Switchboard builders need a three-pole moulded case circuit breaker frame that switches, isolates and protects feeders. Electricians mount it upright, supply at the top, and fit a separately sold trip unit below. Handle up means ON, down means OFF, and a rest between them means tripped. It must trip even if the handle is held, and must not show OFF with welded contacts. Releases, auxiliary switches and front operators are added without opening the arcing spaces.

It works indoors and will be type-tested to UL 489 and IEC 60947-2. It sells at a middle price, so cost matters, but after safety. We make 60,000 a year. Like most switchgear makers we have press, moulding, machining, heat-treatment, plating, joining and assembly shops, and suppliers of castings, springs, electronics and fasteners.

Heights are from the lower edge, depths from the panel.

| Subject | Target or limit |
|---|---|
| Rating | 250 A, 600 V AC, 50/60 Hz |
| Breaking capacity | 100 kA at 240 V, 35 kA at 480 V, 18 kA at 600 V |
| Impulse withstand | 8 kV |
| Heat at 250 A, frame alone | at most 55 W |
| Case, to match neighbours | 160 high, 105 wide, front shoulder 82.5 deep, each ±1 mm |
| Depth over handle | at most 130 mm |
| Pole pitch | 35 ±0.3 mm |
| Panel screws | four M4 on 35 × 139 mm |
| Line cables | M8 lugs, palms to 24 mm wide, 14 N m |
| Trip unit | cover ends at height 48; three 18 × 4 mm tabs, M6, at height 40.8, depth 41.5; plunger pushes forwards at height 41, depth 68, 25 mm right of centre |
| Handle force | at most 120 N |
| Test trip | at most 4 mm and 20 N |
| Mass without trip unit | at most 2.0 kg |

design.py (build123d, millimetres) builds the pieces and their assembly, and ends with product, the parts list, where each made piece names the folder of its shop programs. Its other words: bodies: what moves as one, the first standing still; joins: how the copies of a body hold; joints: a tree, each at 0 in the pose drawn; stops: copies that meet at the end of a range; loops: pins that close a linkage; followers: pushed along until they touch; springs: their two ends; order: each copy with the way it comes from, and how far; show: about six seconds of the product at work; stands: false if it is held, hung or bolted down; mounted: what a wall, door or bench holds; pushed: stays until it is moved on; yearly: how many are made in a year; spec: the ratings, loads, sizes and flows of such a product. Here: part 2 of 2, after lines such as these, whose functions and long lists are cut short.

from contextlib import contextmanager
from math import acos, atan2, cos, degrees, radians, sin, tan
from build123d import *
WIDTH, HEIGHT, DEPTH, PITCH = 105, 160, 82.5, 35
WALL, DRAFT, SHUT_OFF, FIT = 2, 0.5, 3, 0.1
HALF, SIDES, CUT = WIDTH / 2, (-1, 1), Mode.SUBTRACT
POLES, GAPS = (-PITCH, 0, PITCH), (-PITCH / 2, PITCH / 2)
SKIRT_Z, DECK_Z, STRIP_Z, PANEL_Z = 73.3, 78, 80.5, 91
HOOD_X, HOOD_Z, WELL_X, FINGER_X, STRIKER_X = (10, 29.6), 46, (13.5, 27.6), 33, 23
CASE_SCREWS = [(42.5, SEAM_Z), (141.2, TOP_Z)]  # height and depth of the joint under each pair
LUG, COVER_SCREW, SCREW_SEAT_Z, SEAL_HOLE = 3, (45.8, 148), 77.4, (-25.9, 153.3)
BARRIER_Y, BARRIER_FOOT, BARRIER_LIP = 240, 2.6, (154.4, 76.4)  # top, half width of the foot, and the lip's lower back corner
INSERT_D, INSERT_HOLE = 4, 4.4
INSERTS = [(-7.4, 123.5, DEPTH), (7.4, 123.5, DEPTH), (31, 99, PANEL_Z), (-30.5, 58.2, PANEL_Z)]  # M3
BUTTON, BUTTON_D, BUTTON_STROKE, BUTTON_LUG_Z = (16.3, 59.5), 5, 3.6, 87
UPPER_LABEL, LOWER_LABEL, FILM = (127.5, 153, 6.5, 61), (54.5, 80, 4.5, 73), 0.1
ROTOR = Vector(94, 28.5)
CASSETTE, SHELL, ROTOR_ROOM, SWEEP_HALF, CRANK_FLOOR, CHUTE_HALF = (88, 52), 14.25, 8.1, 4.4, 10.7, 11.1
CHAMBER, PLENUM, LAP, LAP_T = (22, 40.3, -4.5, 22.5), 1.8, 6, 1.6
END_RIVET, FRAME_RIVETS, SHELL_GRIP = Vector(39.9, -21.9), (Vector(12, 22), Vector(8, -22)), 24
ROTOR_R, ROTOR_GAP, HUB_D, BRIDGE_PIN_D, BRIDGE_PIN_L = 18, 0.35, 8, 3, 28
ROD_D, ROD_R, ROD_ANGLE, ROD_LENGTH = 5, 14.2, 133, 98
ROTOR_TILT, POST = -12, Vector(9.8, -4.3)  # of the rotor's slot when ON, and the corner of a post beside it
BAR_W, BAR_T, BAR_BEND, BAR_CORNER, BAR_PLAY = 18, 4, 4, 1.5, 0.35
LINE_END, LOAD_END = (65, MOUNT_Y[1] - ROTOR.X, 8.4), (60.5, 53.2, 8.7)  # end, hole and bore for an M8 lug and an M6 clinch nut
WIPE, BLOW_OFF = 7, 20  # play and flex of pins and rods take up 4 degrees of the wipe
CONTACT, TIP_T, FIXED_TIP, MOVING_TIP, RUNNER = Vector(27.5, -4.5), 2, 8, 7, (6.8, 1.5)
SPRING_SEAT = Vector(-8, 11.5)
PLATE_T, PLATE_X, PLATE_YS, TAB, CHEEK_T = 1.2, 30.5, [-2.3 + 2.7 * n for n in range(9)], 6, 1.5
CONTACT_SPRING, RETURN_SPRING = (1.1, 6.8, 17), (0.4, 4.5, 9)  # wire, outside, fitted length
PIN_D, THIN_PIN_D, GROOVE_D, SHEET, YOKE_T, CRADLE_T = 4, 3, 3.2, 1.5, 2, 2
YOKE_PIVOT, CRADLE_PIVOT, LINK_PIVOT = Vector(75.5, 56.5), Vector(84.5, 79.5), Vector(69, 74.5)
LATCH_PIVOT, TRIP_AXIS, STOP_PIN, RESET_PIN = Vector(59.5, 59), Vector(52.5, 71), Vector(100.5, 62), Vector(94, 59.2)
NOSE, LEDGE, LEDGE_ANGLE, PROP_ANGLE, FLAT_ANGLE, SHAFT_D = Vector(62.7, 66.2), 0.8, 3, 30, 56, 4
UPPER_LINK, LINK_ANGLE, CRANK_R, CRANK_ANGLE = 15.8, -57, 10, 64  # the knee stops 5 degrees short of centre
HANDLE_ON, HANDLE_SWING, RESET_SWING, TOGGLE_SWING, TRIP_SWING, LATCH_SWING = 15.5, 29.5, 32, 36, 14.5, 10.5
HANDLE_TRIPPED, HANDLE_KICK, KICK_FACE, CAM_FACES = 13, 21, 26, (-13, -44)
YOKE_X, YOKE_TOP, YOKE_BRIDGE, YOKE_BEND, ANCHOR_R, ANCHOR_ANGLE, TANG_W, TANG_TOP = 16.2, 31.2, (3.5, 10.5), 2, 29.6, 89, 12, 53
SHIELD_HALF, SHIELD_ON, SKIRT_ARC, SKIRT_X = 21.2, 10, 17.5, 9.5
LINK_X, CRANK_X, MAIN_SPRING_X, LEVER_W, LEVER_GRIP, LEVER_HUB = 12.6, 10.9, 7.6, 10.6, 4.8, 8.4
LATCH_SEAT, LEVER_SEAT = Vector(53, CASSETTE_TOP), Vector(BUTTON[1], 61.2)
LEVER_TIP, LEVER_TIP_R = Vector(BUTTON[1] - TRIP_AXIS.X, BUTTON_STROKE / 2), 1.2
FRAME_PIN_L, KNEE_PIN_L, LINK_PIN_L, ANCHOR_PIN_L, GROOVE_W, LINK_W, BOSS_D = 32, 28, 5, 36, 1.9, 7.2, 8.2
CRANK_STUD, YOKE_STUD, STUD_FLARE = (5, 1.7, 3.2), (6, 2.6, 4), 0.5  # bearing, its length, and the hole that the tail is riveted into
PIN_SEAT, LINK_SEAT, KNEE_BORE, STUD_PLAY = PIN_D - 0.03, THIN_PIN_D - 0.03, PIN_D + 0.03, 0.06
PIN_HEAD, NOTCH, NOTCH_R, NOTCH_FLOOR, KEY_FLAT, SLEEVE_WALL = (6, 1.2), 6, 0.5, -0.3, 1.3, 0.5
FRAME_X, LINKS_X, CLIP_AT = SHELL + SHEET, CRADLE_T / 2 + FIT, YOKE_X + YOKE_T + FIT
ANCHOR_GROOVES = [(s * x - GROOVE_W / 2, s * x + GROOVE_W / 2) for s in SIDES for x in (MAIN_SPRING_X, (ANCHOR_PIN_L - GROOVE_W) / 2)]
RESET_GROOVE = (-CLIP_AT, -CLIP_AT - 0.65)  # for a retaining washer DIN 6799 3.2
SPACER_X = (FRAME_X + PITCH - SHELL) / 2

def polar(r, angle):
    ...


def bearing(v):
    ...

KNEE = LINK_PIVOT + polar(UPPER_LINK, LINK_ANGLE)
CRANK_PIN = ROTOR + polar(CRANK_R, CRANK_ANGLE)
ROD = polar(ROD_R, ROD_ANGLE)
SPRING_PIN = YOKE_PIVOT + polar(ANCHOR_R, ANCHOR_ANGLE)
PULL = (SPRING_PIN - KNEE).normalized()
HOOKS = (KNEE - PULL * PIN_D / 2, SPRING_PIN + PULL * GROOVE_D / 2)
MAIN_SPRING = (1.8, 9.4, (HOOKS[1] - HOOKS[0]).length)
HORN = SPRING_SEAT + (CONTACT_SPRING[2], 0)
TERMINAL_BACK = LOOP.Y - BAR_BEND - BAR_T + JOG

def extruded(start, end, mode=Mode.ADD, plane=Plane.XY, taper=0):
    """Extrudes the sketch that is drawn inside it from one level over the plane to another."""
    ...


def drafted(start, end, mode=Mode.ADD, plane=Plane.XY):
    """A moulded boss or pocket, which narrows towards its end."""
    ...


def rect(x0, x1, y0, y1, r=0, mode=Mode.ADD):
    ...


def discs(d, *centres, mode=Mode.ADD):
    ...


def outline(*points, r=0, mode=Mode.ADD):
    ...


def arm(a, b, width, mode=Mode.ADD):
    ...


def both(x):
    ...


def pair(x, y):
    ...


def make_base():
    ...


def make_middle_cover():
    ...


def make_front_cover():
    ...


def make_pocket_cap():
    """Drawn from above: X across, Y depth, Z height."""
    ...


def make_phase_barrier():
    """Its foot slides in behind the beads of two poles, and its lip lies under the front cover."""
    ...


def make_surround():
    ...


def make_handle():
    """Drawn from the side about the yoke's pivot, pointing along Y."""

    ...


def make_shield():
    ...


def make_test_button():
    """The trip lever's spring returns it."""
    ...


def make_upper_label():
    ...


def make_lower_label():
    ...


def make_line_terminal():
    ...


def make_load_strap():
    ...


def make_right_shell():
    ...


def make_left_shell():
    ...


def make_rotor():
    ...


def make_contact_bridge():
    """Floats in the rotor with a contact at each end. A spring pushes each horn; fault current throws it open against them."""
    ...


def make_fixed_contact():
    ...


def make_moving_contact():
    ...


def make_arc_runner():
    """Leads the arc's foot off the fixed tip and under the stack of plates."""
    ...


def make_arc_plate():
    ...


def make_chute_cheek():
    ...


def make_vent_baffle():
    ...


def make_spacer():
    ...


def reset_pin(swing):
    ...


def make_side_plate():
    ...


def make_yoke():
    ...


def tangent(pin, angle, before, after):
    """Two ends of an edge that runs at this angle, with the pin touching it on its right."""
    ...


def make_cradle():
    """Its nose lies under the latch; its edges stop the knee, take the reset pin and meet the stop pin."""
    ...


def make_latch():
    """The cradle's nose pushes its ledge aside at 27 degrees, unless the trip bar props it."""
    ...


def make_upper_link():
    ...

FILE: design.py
def make_lower_link():
    """The reset pin meets its horn: that breaks a stiff toggle, and welded contacts stop the handle short of OFF."""
    knee = KNEE - CRANK_PIN
    foot, tip = tangent(reset_pin(HANDLE_KICK) - CRANK_PIN, KICK_FACE, 2.2, 5)
    with BuildPart() as link:
        with extruded(0, SHEET):
            outline(knee, knee / 2, foot, tip, tip + polar(3.5, KICK_FACE + 100), knee + (-1, 3.4), r=0.8)
            arm(Vector(), knee, LINK_W)
            Circle(BOSS_D / 2)
            discs(KNEE_BORE, knee, mode=CUT)
            Circle(CRANK_STUD[0] / 2, mode=CUT)
    return link.part


def make_crank():
    with BuildPart() as crank:
        with extruded(0, SHEET):
            Circle(CRANK_R + 4.5)
            arm(*both(ROD), ROD_D + 2 * SHEET + 0.2)
            Circle(HUB_D / 2 + 1.5, mode=CUT)  # keeps its distance from the hub, which leads to the live bridge
            discs(ROD_D + FIT, *both(ROD), mode=CUT)
        stud_hole(CRANK_STUD, CRANK_PIN - ROTOR)
    return crank.part


def stud_hole(stud, at):
    """Countersunk on both faces, so that one plate serves left and right."""
    with extruded(0, SHEET, CUT):
        discs(stud[2], at)
    for face, end in ((0, STUD_FLARE), (SHEET, SHEET - STUD_FLARE)):
        with extruded(face, end, CUT, taper=45):
            discs(stud[2] + 2 * STUD_FLARE, at)


def make_stud(d, length, hole, proud=0):
    """Riveted flush, or with a plain tail that stands proud before."""
    with BuildPart() as stud:
        with extruded(0, length):
            Circle((d - STUD_PLAY) / 2)
        with extruded(0, -SHEET - proud):
            Circle((hole - FIT if proud else hole) / 2)
        if not proud:
            with extruded(-SHEET, STUD_FLARE - SHEET, taper=45):
                Circle(hole / 2 + STUD_FLARE)
    return stud.part


def make_crank_stud():
    return make_stud(*CRANK_STUD)


def make_yoke_stud():
    return make_stud(*YOKE_STUD)


def groove(start, end):
    with extruded(start, end, CUT):
        Circle(PIN_D)
        Circle(GROOVE_D / 2, mode=CUT)


def make_anchor_pin():
    """Its grooves place the main springs, and its necks lie in the yoke's notches."""
    with BuildPart() as pin:
        with extruded(*both(ANCHOR_PIN_L / 2)):
            Circle(PIN_D / 2)
        for span in ANCHOR_GROOVES:
            groove(*span)
    return pin.part


def make_reset_pin():
    """Held by its head and a clip. Its long end shows ON, TRIPPED and OFF to switches in the left pocket."""
    with BuildPart() as pin:
        with extruded(-FINGER_X, CLIP_AT):
            Circle(PIN_D / 2)
        with extruded(CLIP_AT, CLIP_AT + PIN_HEAD[1]):
            Circle(PIN_HEAD[0] / 2)
        groove(*RESET_GROOVE)
    return pin.part


def make_pin_clip():
    with BuildPart() as clip:
        with extruded(0, 0.6):
            Circle(3.5)
            Circle(GROOVE_D / 2, mode=CUT)
            rect(0, PIN_D, *both(1.35), mode=CUT)
    return clip.part


def make_trip_bar():
    """A half shaft: the latch leans on its round side, and slips through the notch when it turns."""
    with BuildPart() as bar:
        with extruded(-FRAME_X - FIT, FRAME_X + FIT + LEVER_GRIP):
            Circle(SHAFT_D / 2)
        with extruded(-FRAME_X - FIT, -FRAME_X - FIT - PIN_HEAD[1]):
            Circle(PIN_HEAD[0] / 2)
        with extruded(*both(SHAFT_D), CUT, Plane.YZ):
            rect(NOTCH_FLOOR, SHAFT_D, *both(NOTCH / 2), r=NOTCH_R)
            rect(KEY_FLAT, SHAFT_D, FRAME_X + FIT - NOTCH_R, HALF, r=NOTCH_R)
    return bar.part


def make_trip_lever():
    seat, start = LEVER_SEAT + (0, RETURN_SPRING[2]) - TRIP_AXIS, FRAME_X + FIT
    with BuildPart() as lever:
        with drafted(LEVER_W, 0):
            Circle(LEVER_HUB / 2)
        for root, end in ((0, 0), (seat.X - 2, FINGER_X - start)):  # arm under the button, and finger in the right pocket
            with drafted(LEVER_W, end):
                rect(root, seat.X + 2.3, seat.Y - 0.06, seat.Y + 2.1)
                arm(seat + (0, 1.5), LEVER_TIP, 2 * LEVER_TIP_R + FIT)
        with drafted(LEVER_W, STRIKER_X - start):  # arm that the trip unit lifts
            arm(Vector(), polar(12, 195), 2.8)
        with drafted(LEVER_W, LEVER_GRIP, CUT):
            Circle(SHAFT_D / 2 + 0.2)
        with extruded(0, LEVER_GRIP, CUT), Locations(Rot(Z=FLAT_ANGLE)):  # 0.04 tight, keyed by the flat
            Circle(SHAFT_D / 2 - 0.02)
            rect(*both(SHAFT_D), KEY_FLAT, SHAFT_D, mode=CUT)
    return lever.part


def make_round(d, length, bore=0, edge=0):
    with BuildPart() as piece:
        with extruded(0, length):
            Circle(d / 2)
            if bore:
                Circle(bore / 2, mode=CUT)
        if edge:
            chamfer(piece.edges().filter_by(GeomType.CIRCLE), edge)
    return piece.part


def make_pin(d, length):
    return Pos(Z=-length / 2) * make_round(d, length, edge=d / 10)


def make_drive_rod():
    return make_round(ROD_D, ROD_LENGTH)


def make_bridge_pin():
    return make_round(BRIDGE_PIN_D, BRIDGE_PIN_L)


def make_sleeve():
    return make_round(PIN_D + 0.2 + 2 * SLEEVE_WALL, SHELL - CRADLE_T / 2 - 2 * FIT, bore=PIN_D + 0.2)


def make_spring(wire, outside, length):
    return make_round(outside, length, bore=outside - 2 * wire)


def make_main_spring():  # its loops go round the knee pin and the anchor pin
    return make_spring(*MAIN_SPRING)


def make_contact_spring():
    return make_spring(*CONTACT_SPRING)


def make_return_spring():
    return make_spring(*RETURN_SPRING)


def make_insert():
    return make_round(INSERT_D, -4, bore=3)


def make_clinch_nut():
    return make_round(11, 4, bore=6) + make_round(LOAD_END[2], -0.9, bore=6)


def make_rivet(grip):
    with BuildPart() as rivet:
        with extruded(0, -grip):
            Circle(1.5)
        for z, end in ((0, 1.8), (-grip, -grip - 1.8)):
            with extruded(z, end, taper=35):
                Circle(2.6)
    return rivet.part


def make_screw(d, length, head, high):
    with BuildPart() as screw:
        with extruded(0, high):
            Circle(head / 2)
        fillet(screw.edges().sort_by(Axis.Z)[-1], high / 2)
        with extruded(0, 0.8 * d - length):
            Circle(d / 2)
        with extruded(0.8 * d - length, -length, taper=26):
            Circle(d / 2)
        with extruded(high, high / 3, CUT, taper=8):
            Rectangle(0.55 * head, 0.15 * head)
            Rectangle(0.15 * head, 0.55 * head)
    return screw.part


# ---------------------------------------------------------------- places
UPRIGHT = Rot(X=90)


def point(p, x=0):
    return [x, -p.Y, p.X]


def side(p=Vector(), x=0, angle=0, facing=1):
    """Place of a piece that is drawn from the side."""
    return Plane(point(p, x), x_dir=(0, 0, 1), z_dir=(facing, 0, 0)).location * Rot(Z=angle)


def astride(x, thickness):
    return -x - thickness, x


BREAKS = [side(ROTOR, x, angle) for x in POLES for angle in (0, 180)]
FORWARD, BACKWARD = Rot(X=-90), Rot(X=90)
LABEL_FACE = Pos(-HALF, -DECK_Z) * Rot(Z=-DRAFT) * Pos(-FILM, DECK_Z) * side()

if __name__ == "__main__":
    cap, left, right, rotor, bridge = make_pocket_cap(), make_left_shell(), make_right_shell(), make_rotor(), make_contact_bridge()
    line, load, fixed_tip, moving_tip = make_line_terminal(), make_load_strap(), make_fixed_contact(), make_moving_contact()
    plate, cheek, baffle, spacer = make_arc_plate(), make_chute_cheek(), make_vent_baffle(), make_spacer()
    assembly = Compound(children=[
        UPRIGHT * make_base(),  # Base-1
        UPRIGHT * make_middle_cover(),  # Middle cover-1
        UPRIGHT * make_front_cover(),  # Front cover-1
        UPRIGHT * make_surround(),  # Surround-1
        UPRIGHT * Pos(BUTTON) * make_test_button(),  # Test button-1
        *[Pos(x, 0) * Rot(Z=180) * cap for x in POLES],  # Pocket cap
        *[UPRIGHT * Pos(x, 0) * make_phase_barrier() for x in GAPS],  # Phase barrier
        *[UPRIGHT * Pos(at) * make_insert() for at in INSERTS],  # Insert
        *[UPRIGHT * Pos(*at, SCREW_SEAT_Z) * make_screw(4.2, 13, 8, 3.4) for at in pair(*COVER_SCREW)],  # Cover screw
        *[UPRIGHT * Pos(x, y, z + LUG) * make_screw(2.9, 13, 5.5, 2.4) for y, z in CASE_SCREWS for x in GAPS],  # Case screw
        LABEL_FACE * make_upper_label(),  # Upper label-1
        LABEL_FACE * make_lower_label(),  # Lower label-1
        *[side(ROTOR, x) * left for x in POLES],  # Left shell
        *[side(ROTOR, x) * right for x in POLES],  # Right shell
        *[at * Pos(END_RIVET) * Pos(Z=SHELL_GRIP / 2) * make_rivet(SHELL_GRIP) for at in BREAKS],  # Shell rivet
        *[side(ROTOR + at, x + SHELL_GRIP / 2) * make_rivet(SHELL_GRIP) for x in both(PITCH) for at in FRAME_RIVETS],  # Shell rivet
        *[side(ROTOR + at, FRAME_X) * make_rivet(2 * FRAME_X) for at in FRAME_RIVETS],  # Frame rivet
        *[at * line for at in BREAKS[::2]],  # Line terminal
        *[at * load for at in BREAKS[1::2]],  # Load strap
        *[at * Pos(LOAD_END[1], TERMINAL_BACK + BAR_T) * FORWARD * make_clinch_nut() for at in BREAKS[1::2]],  # Clinch nut
        *[at * Pos(CONTACT) * BACKWARD * fixed_tip for at in BREAKS],  # Fixed contact
        *[at * Pos(CONTACT) * FORWARD * moving_tip for at in BREAKS],  # Moving contact
        *[at * Pos(CONTACT + ((FIXED_TIP + RUNNER[0]) / 2 + FIT, -TIP_T)) * FORWARD * make_arc_runner() for at in BREAKS],  # Arc runner
        *[side(ROTOR, x, ROTOR_TILT) * rotor for x in POLES],  # Rotor
        *[side(ROTOR, x) * bridge for x in POLES],  # Contact bridge
        *[side(ROTOR, x - BRIDGE_PIN_L / 2) * make_bridge_pin() for x in POLES],  # Bridge pin
        *[at * Rot(Z=ROTOR_TILT) * Pos(SPRING_SEAT) * Rot(Y=90) * make_contact_spring() for at in BREAKS],  # Contact spring
        *[at * Pos(PLATE_X, y) * FORWARD * plate for at in BREAKS for y in PLATE_YS],  # Arc plate
        *[at * Pos(Z=z) * cheek for at in BREAKS for z in astride(CHUTE_HALF - FIT - CHEEK_T, CHEEK_T)],  # Chute cheek
        *[at * Pos(CHAMBER[1] - 1.15, sum(CHAMBER[2:]) / 2) * Plane.YZ.location * baffle for at in BREAKS],  # Vent baffle
        *[side(ROTOR, x) * spacer for x in both(SPACER_X)],  # Spacer
        *[side(ROTOR + rod, -ROD_LENGTH / 2) * make_drive_rod() for rod in both(ROD)],  # Drive rod
        *[side(ROTOR, x) * make_crank() for x in astride(CRANK_X, SHEET)],  # Crank
        *[side(CRANK_PIN, s * (CRANK_X + SHEET), facing=s) * make_crank_stud() for s in SIDES],  # Crank stud
        *[side(x=x) * make_side_plate() for x in astride(SHELL, SHEET)],  # Side plate
        *[side(pin) * make_pin(PIN_D, FRAME_PIN_L) for pin in (CRADLE_PIVOT, LATCH_PIVOT, STOP_PIN)],  # Frame pin
        *[side(pin, s * (CRADLE_T / 2 + FIT), facing=s) * make_sleeve() for pin in (CRADLE_PIVOT, LATCH_PIVOT) for s in SIDES],  # Sleeve
        side() * make_cradle(),  # Cradle-1
        side() * make_latch(),  # Latch-1
        *[side(LINK_PIVOT, x, LINK_ANGLE) * make_upper_link() for x in astride(LINKS_X, SHEET)],  # Upper link
        side(LINK_PIVOT) * make_pin(THIN_PIN_D, LINK_PIN_L),  # Link pin-1
        side(KNEE) * make_pin(PIN_D, KNEE_PIN_L),  # Knee pin-1
        *[side(CRANK_PIN, x) * make_lower_link() for x in astride(LINK_X, SHEET)],  # Lower link
        side(YOKE_PIVOT, 0, -HANDLE_ON) * make_yoke(),  # Yoke-1
        *[side(YOKE_PIVOT, s * FRAME_X, facing=s) * make_yoke_stud() for s in SIDES],  # Yoke stud
        side(RESET_PIN) * make_reset_pin(),  # Reset pin-1
        side(RESET_PIN, -CLIP_AT, facing=-1) * make_pin_clip(),  # Pin clip-1
        side(SPRING_PIN) * make_anchor_pin(),  # Anchor pin-1
        *[side(HOOKS[0], x, bearing(PULL)) * Rot(Y=90) * make_main_spring() for x in both(MAIN_SPRING_X)],  # Main spring
        side(YOKE_PIVOT, 0, -HANDLE_ON) * make_handle(),  # Handle-1
        side(YOKE_PIVOT, 0, -SHIELD_ON) * make_shield(),  # Shield-1
        side(TRIP_AXIS, 0, FLAT_ANGLE) * make_trip_bar(),  # Trip bar-1
        side(TRIP_AXIS, FRAME_X + FIT) * make_trip_lever(),  # Trip lever-1
        side(LATCH_SEAT) * FORWARD * make_return_spring(),  # Return spring-1
        side(LEVER_SEAT, SPACER_X) * FORWARD * make_return_spring(),  # Return spring-2
    ])


def copies(name, *numbers):
    return [f"{name}-{n}" for n in numbers]


def put(names, way=None, travel=30, **more):
    return {"put": [names] if isinstance(names, str) else names, **({"from": way, "travel": travel} if way else {}), **more}


def group(name, *steps):
    return {"group": name, "steps": list(steps)}


def hinge(name, on, at, **more):
    return {"name": name, "type": "hinge", "on": on, "moves": name, "at": point(at), "axis": [1, 0, 0], **more}


def spring(copy, first, a, second, b, x):
    return {"copy": copy, "from": [first, point(a, x)], "to": [second, point(b, x)]}


def made(material, finish, *names, **more):
    return {n: {"folder": n.lower().replace(" ", "_"), "material": material, "finish": finish, **more} for n in names}


def dowel(d, length):
    return {"bought": f"hardened dowel pin ISO 8734 {d} m6 x {length}", "material": "bearing steel 100Cr6", "finish": "steel"}


def plates(chute):
    return copies("Arc plate", *range((chute - 1) * len(PLATE_YS) + 1, chute * len(PLATE_YS) + 1))


LEFT, RIGHT, FRONT, BEHIND, ABOVE, BELOW = [-1, 0, 0], [1, 0, 0], [0, -1, 0], [0, 1, 0], [0, 0, 1], [0, 0, -1]
ALONG_HANDLE = point(polar(1, 90 - HANDLE_ON))


def cassette_steps(n):
    upper, lower = 2 * n - 1, 2 * n
    threading = [point(Vector(move)) for move in ((9.9, 2.3), (7.8, 3), (3, -1.8), (35, 0))]  # over the bridge's horn
    steps = [put(f"Contact bridge-{n}"), put(f"Moving contact-{upper}", BEHIND), put(f"Moving contact-{lower}", FRONT),
             put(f"Rotor-{n}", turn={"at": point(ROTOR), "axis": RIGHT, "angle": -25}, path=threading),
             put(f"Bridge pin-{n}", RIGHT), put(f"Contact spring-{upper}", FRONT), put(f"Contact spring-{lower}", BEHIND)]
    for k, way in ((upper, ABOVE), (lower, BELOW)):
        steps += [group(f"chute {k}", put(f"Chute cheek-{2 * k - 1}"), put(plates(k), RIGHT), put(f"Chute cheek-{2 * k}", RIGHT)),
                  put(f"@chute {k}", way)]
    steps += [put(f"Left shell-{n}", LEFT)]
    for k, bar, way in ((upper, "Line terminal", FRONT), (lower, "Load strap", BEHIND)):
        nut = [put(f"Clinch nut-{n}", way)] if k == lower else []
        steps += [group(f"conductor {k}", put(f"{bar}-{n}"), put(f"Fixed contact-{k}", way), put(f"Arc runner-{k}", way), *nut),
                  put(f"@conductor {k}", RIGHT)]
    steps += [put(copies("Vent baffle", upper, lower), RIGHT), put(f"Right shell-{n}", RIGHT),
              put(copies("Shell rivet", upper, lower, *{1: (7, 8), 2: (), 3: (9, 10)}[n]), RIGHT, 40)]
    return group(f"cassette {n}", *steps)


ON = {"handle": 0, "toggle": 0, "cradle": 0}
OFF = {"handle": HANDLE_SWING, "toggle": -TOGGLE_SWING, "cradle": 0}
TRIPPED = {"handle": HANDLE_TRIPPED, "toggle": 0, "cradle": -TRIP_SWING}
GREY, WHITE, ZINC, SILVER = "#c9c9cf plastic", "#d9d7d6 plastic", "zinc steel", "silver"
product = {
    "name": "Three-pole 250 A moulded case circuit breaker frame",
    "yearly": 60000,
    "pieces": {
        **made("BMC", GREY, "Base"),
        **made("PBT-GF30 V0", GREY, "Middle cover"),
        **made("PC V0", GREY, "Front cover", "Pocket cap", "Shield", "Phase barrier"),
        **made("PC V0", WHITE, "Surround", "Test button"),
        **made("PA6-GF30 V0", WHITE, "Handle", "Chute cheek"),
        **made("BMC", "dark grey plastic", "Left shell", "Right shell", "Rotor"),
        **made("PBT-GF30 V0", "black plastic", "Spacer"),
        **made("PA6 V0", "black plastic", "Trip lever"),
        **made("polyester film", "#cfcfd3 plastic", "Upper label", "Lower label"),
        **made("copper ETP", SILVER, "Line terminal", "Load strap", "Contact bridge"),
        **made("silver contact AgNi", SILVER, "Fixed contact"),
        **made("silver contact AgSnO2", SILVER, "Moving contact"),
        **made("steel DC01", ZINC, "Arc plate"),
        **made("steel DC01", SILVER, "Arc runner"),
        **made("structural steel S355", ZINC, "Side plate", "Upper link", "Crank"),
        **made("structural steel S355", "blackened steel", "Yoke", "Lower link"),
        **made("case-hardening steel 16MnCr5", "blackened steel", "Cradle", "Latch"),
        **made("case-hardening steel 16MnCr5", "blackened steel", "Crank stud", "Yoke stud", set=True),
        **made("bearing steel 100Cr6", "blackened steel", "Trip bar", "Reset pin", "Anchor pin"),
        **made("pultruded GRP", "beige plastic", "Drive rod", "Bridge pin"),
        **made("brass C260", "brass", "Sleeve"),
        **made("vulcanised fibre", "#8a3a2a plastic", "Vent baffle"),
        **made("spring steel", "steel", "Main spring", "Contact spring", "Return spring"),
        "Insert": {"bought": "INSERT M3x4", "finish": "brass"},
        "Cover screw": {"bought": "TAPPING 4.2x13", "finish": "blackened steel"},
        "Case screw": {"bought": "TAPPING 2.9x13"},
        "Shell rivet": {"bought": f"RIVET 3x{SHELL_GRIP:g}"},
        "Frame rivet": {"bought": f"RIVET 3x{2 * FRAME_X:g}"},
        "Frame pin": dowel(PIN_D, FRAME_PIN_L),
        "Knee pin": dowel(PIN_D, KNEE_PIN_L),
        "Link pin": {"bought": f"cylindrical roller DIN 5402 {THIN_PIN_D} x {LINK_PIN_L}",
                     "material": "bearing steel 100Cr6", "finish": "steel"},
        "Pin clip": {"bought": f"DIN6799 {GROOVE_D}"},
        "Clinch nut": {"bought": "CLINCH M6"},
    },
    "bodies": {
        "frame": ["Base-1"],
        "handle": ["Yoke-1", "Handle-1", "Reset pin-1", "Pin clip-1", "Anchor pin-1"],
        "shield": ["Shield-1"],
        "cradle": ["Cradle-1"],
        "toggle": [*copies("Upper link", 1, 2), "Knee pin-1", "Link pin-1"],
        "lower links": copies("Lower link", 1, 2),
        "rotors": [*copies("Rotor", 1, 2, 3), *copies("Bridge pin", 1, 2, 3), *copies("Drive rod", 1, 2),
                   *copies("Crank", 1, 2), *copies("Crank stud", 1, 2)],
        **{f"bridge {n}": [f"Contact bridge-{n}", *copies("Moving contact", 2 * n - 1, 2 * n)] for n in (1, 2, 3)},
        "latch": ["Latch-1"],
        "trip bar": ["Trip bar-1", "Trip lever-1"],
        "button": ["Test button-1"],
    },
    "joins": [
        *[[c, "Front cover-1", "press"] for c in copies("Insert", 1, 2, 3, 4)],  # knurled and set hot
        ["Surround-1", "Front cover-1", "snap"], ["Front cover-1", "Middle cover-1", "snap"],
        ["Upper label-1", "Base-1", "glue"], ["Lower label-1", "Base-1", "glue"],
        # Tips and runners are silver brazed by induction, not soft soldered
        *[[f"{piece}-{k}", f"{'Line terminal' if k % 2 else 'Load strap'}-{(k + 1) // 2}", "solder"]
          for k in range(1, 7) for piece in ("Fixed contact", "Arc runner")],
        *[[f"Moving contact-{k}", f"Contact bridge-{(k + 1) // 2}", "solder"] for k in range(1, 7)],
        *[[p, c, "press"] for k in range(1, 7) for p in plates(k) for c in copies("Chute cheek", 2 * k - 1, 2 * k)],
        *[[f"Clinch nut-{n}", f"Load strap-{n}", "press"] for n in (1, 2, 3)],
        *[[pin, plate, "press"] for plate in copies("Side plate", 1, 2) for pin in copies("Frame pin", 1, 2, 3)],
        *[[f"{stud}-{n}", f"{plate}-{n}", "stake"]
          for n in (1, 2) for stud, plate in (("Crank stud", "Crank"), ("Yoke stud", "Side plate"))],
        *[[pin, link, "press"] for link in copies("Upper link", 1, 2) for pin in ("Knee pin-1", "Link pin-1")],
        ["Handle-1", "Yoke-1", "press"], ["Trip lever-1", "Trip bar-1", "press"],
    ],
    "joints": [
        # The handle reaches OFF only once the toggle has broken. To reset, it goes on to RESET_SWING
        hinge("handle", "frame", YOKE_PIVOT, range=[0, HANDLE_SWING], after={"toggle": -20, "cradle": 0}),
        hinge("shield", "frame", YOKE_PIVOT, range=[0, 22]),
        {"name": "button", "type": "slide", "on": "frame", "moves": "button", "at": [BUTTON[0], -PANEL_Z, BUTTON[1]],
         "axis": BEHIND, "range": [0, BUTTON_STROKE]},
        hinge("trip bar", "frame", TRIP_AXIS, range=[-30, 0]),
        hinge("latch", "frame", LATCH_PIVOT, range=[0, LATCH_SWING], after={"button": BUTTON_STROKE}),
        hinge("cradle", "frame", CRADLE_PIVOT, range=[-TRIP_SWING, 0], after={"button": BUTTON_STROKE, "latch": LATCH_SWING, "toggle": 0},
              holds_by=["Latch-1", "Cradle-1"]),  # the reset takes it 4 degrees past the latch
        hinge("toggle", "cradle", LINK_PIVOT, range=[-TOGGLE_SWING, 0], after={"cradle": 0, "handle": HANDLE_SWING / 2}),
        hinge("lower links", "toggle", KNEE),
        hinge("rotors", "frame", ROTOR),
        *[hinge(f"bridge {n}", "rotors", ROTOR, range=[-WIPE, BLOW_OFF]) for n in (1, 2, 3)],  # no cam holds it blown open
    ],
    "loops": [{"between": ["lower links", "rotors"], "at": point(CRANK_PIN), "axis": [1, 0, 0]}],
    "stops": [
        {"joint": "handle", "at": 0, "between": ["Yoke-1", "Side plate-1"]},
        {"joint": "handle", "at": HANDLE_SWING, "between": ["Reset pin-1", "Cradle-1"]},
        {"joint": "toggle", "at": 0, "between": ["Knee pin-1", "Cradle-1"]},
        {"joint": "toggle", "at": -TOGGLE_SWING, "between": ["Drive rod-1", "Left shell-2"]},
        {"joint": "cradle", "at": -TRIP_SWING, "between": ["Cradle-1", "Frame pin-3"]},
        {"joint": "button", "at": 0, "between": ["Test button-1", "Surround-1"]},
        {"joint": "button", "at": BUTTON_STROKE, "between": ["Test button-1", "Middle cover-1"]},
    ],
    "followers": [
        {"joint": "shield", "between": ["Shield-1", "Handle-1"], "pushed": True},
        {"joint": "trip bar", "between": ["Trip lever-1", "Test button-1"], "toward": 1},
        *[{"joint": f"bridge {n}", "between": [f"Moving contact-{2 * n}", f"Fixed contact-{2 * n}"], "toward": -1} for n in (1, 2, 3)],
    ],
    "springs": [
        *[spring(f"Main spring-{n}", "toggle", HOOKS[0], "handle", HOOKS[1], x) for n, x in enumerate(both(MAIN_SPRING_X), 1)],
        *[spring(f"Contact spring-{2 * n - (turn == 0)}", "rotors", ROTOR + SPRING_SEAT.rotate(Axis.Z, ROTOR_TILT + turn),
                 f"bridge {n}", ROTOR + HORN.rotate(Axis.Z, ROTOR_TILT + turn), x) for n, x in enumerate(POLES, 1) for turn in (0, 180)],
        *[spring(f"Return spring-{n}", "frame", seat, body, seat + (0, RETURN_SPRING[2]), x)
          for n, body, seat, x in ((1, "latch", LATCH_SEAT, 0), (2, "trip bar", LEVER_SEAT, SPACER_X))],
    ],
    "order": [
        put("Base-1"),
        group("pack", cassette_steps(2), put("@cassette 2"), put(copies("Drive rod", 1, 2), RIGHT, 80),
              *[step for n, way in ((1, LEFT), (2, RIGHT)) for step in (
                  group(f"crank {n}", put(f"Crank-{n}"), put(f"Crank stud-{n}", way)), put(f"@crank {n}", way, 50),
                  group(f"plate {n}", put(f"Side plate-{n}"), put(f"Yoke stud-{n}", way)))],
              put("Lower link-1", LEFT, 50), put("@plate 1", LEFT, 50), put(copies("Frame pin", 1, 2, 3), RIGHT, 40),
              put(copies("Sleeve", 1, 3), RIGHT, 40), put("Trip bar-1", LEFT, 50), put("Latch-1", RIGHT),
              group("linkage", put("Upper link-1"), put(["Knee pin-1", "Link pin-1"], RIGHT), put("Cradle-1", RIGHT),
                    put("Upper link-2", RIGHT), put("Main spring-1", LEFT), put("Main spring-2", RIGHT)),
              put("@linkage", RIGHT, 40), put(copies("Sleeve", 2, 4), RIGHT), put("Lower link-2", RIGHT, 50),
              put("@plate 2", RIGHT, 50), put(copies("Frame rivet", 1, 2), RIGHT, 50), put("Return spring-1", BELOW),
              put("Yoke-1", ALONG_HANDLE, 50), put("Anchor pin-1", point(polar(1, ANCHOR_ANGLE))),
              put("Reset pin-1", RIGHT, 60), put("Pin clip-1", BELOW, 6),
              put("Trip lever-1", RIGHT), put("Spacer-1", LEFT, 50), put("Spacer-2", RIGHT, 50), put("Return spring-2", RIGHT),
              cassette_steps(1), put("@cassette 1", LEFT, 50), cassette_steps(3), put("@cassette 3", RIGHT, 50)),
        put("@pack", path=[[0, -26, 0], [0, 0, -11], [0, -60, 0]]),  # the terminals slide in under the sockets
        put(copies("Pocket cap", 1, 2, 3), FRONT), put("Middle cover-1", FRONT, 80), put(copies("Case screw", 1, 2, 3, 4), FRONT, 50),
        put(copies("Phase barrier", 1, 2), FRONT, 90),  # the front cover locks them in
        *[put(c, ALONG_HANDLE) for c in ("Shield-1", "Handle-1")],
        put("Test button-1", FRONT),
        group("front", put("Front cover-1"), put(copies("Insert", 1, 2, 3, 4), FRONT), put("Surround-1", FRONT)),
        put("@front", path=[[0, -4.8, 0], [0, -30, 8]]), put(copies("Cover screw", 1, 2), FRONT),
        put(["Upper label-1", "Lower label-1"], LEFT),
    ],
    "show": [
        {"move": {"handle": HANDLE_KICK}, "seconds": 1}, {"move": OFF, "seconds": 0.3},
        {"move": {"handle": 12}, "seconds": 1}, {"move": ON, "seconds": 0.3},
        {"move": {"button": BUTTON_STROKE}, "seconds": 0.7}, {"move": {"latch": LATCH_SWING}, "seconds": 0.2},
        {"move": TRIPPED, "seconds": 0.4}, {"move": {"handle": 22, "toggle": 0, "cradle": -10.3}, "seconds": 0.6},
        {"move": OFF, "seconds": 0.6}, {"move": {"latch": 0}, "seconds": 0.2},
        {"move": {"button": 0}, "seconds": 0.2},
        {"move": {"handle": 12}, "seconds": 0.8}, {"move": ON, "seconds": 0.3},
    ],
    "stands": False,
    "mounted": ["Base-1"],
    "spec": {"size": [WIDTH, 114, BARRIER_Y], "volts": 600, "amps": 250, "hz": 60, "ka": 18, "bil_kv": 8, "watts_lost": 45, "grams": 1700,
             "mates": [*[[c, "lug M8"] for c in copies("Line terminal", 1, 2, 3)], ["Base-1", "holes 35"],
                       *[[f"Load strap-{n}", "lug M6", point(ROTOR - (LOAD_END[1], TERMINAL_BACK), x), FRONT]  # the trip unit's tabs
                         for n, x in enumerate(POLES, 1)]]},
}
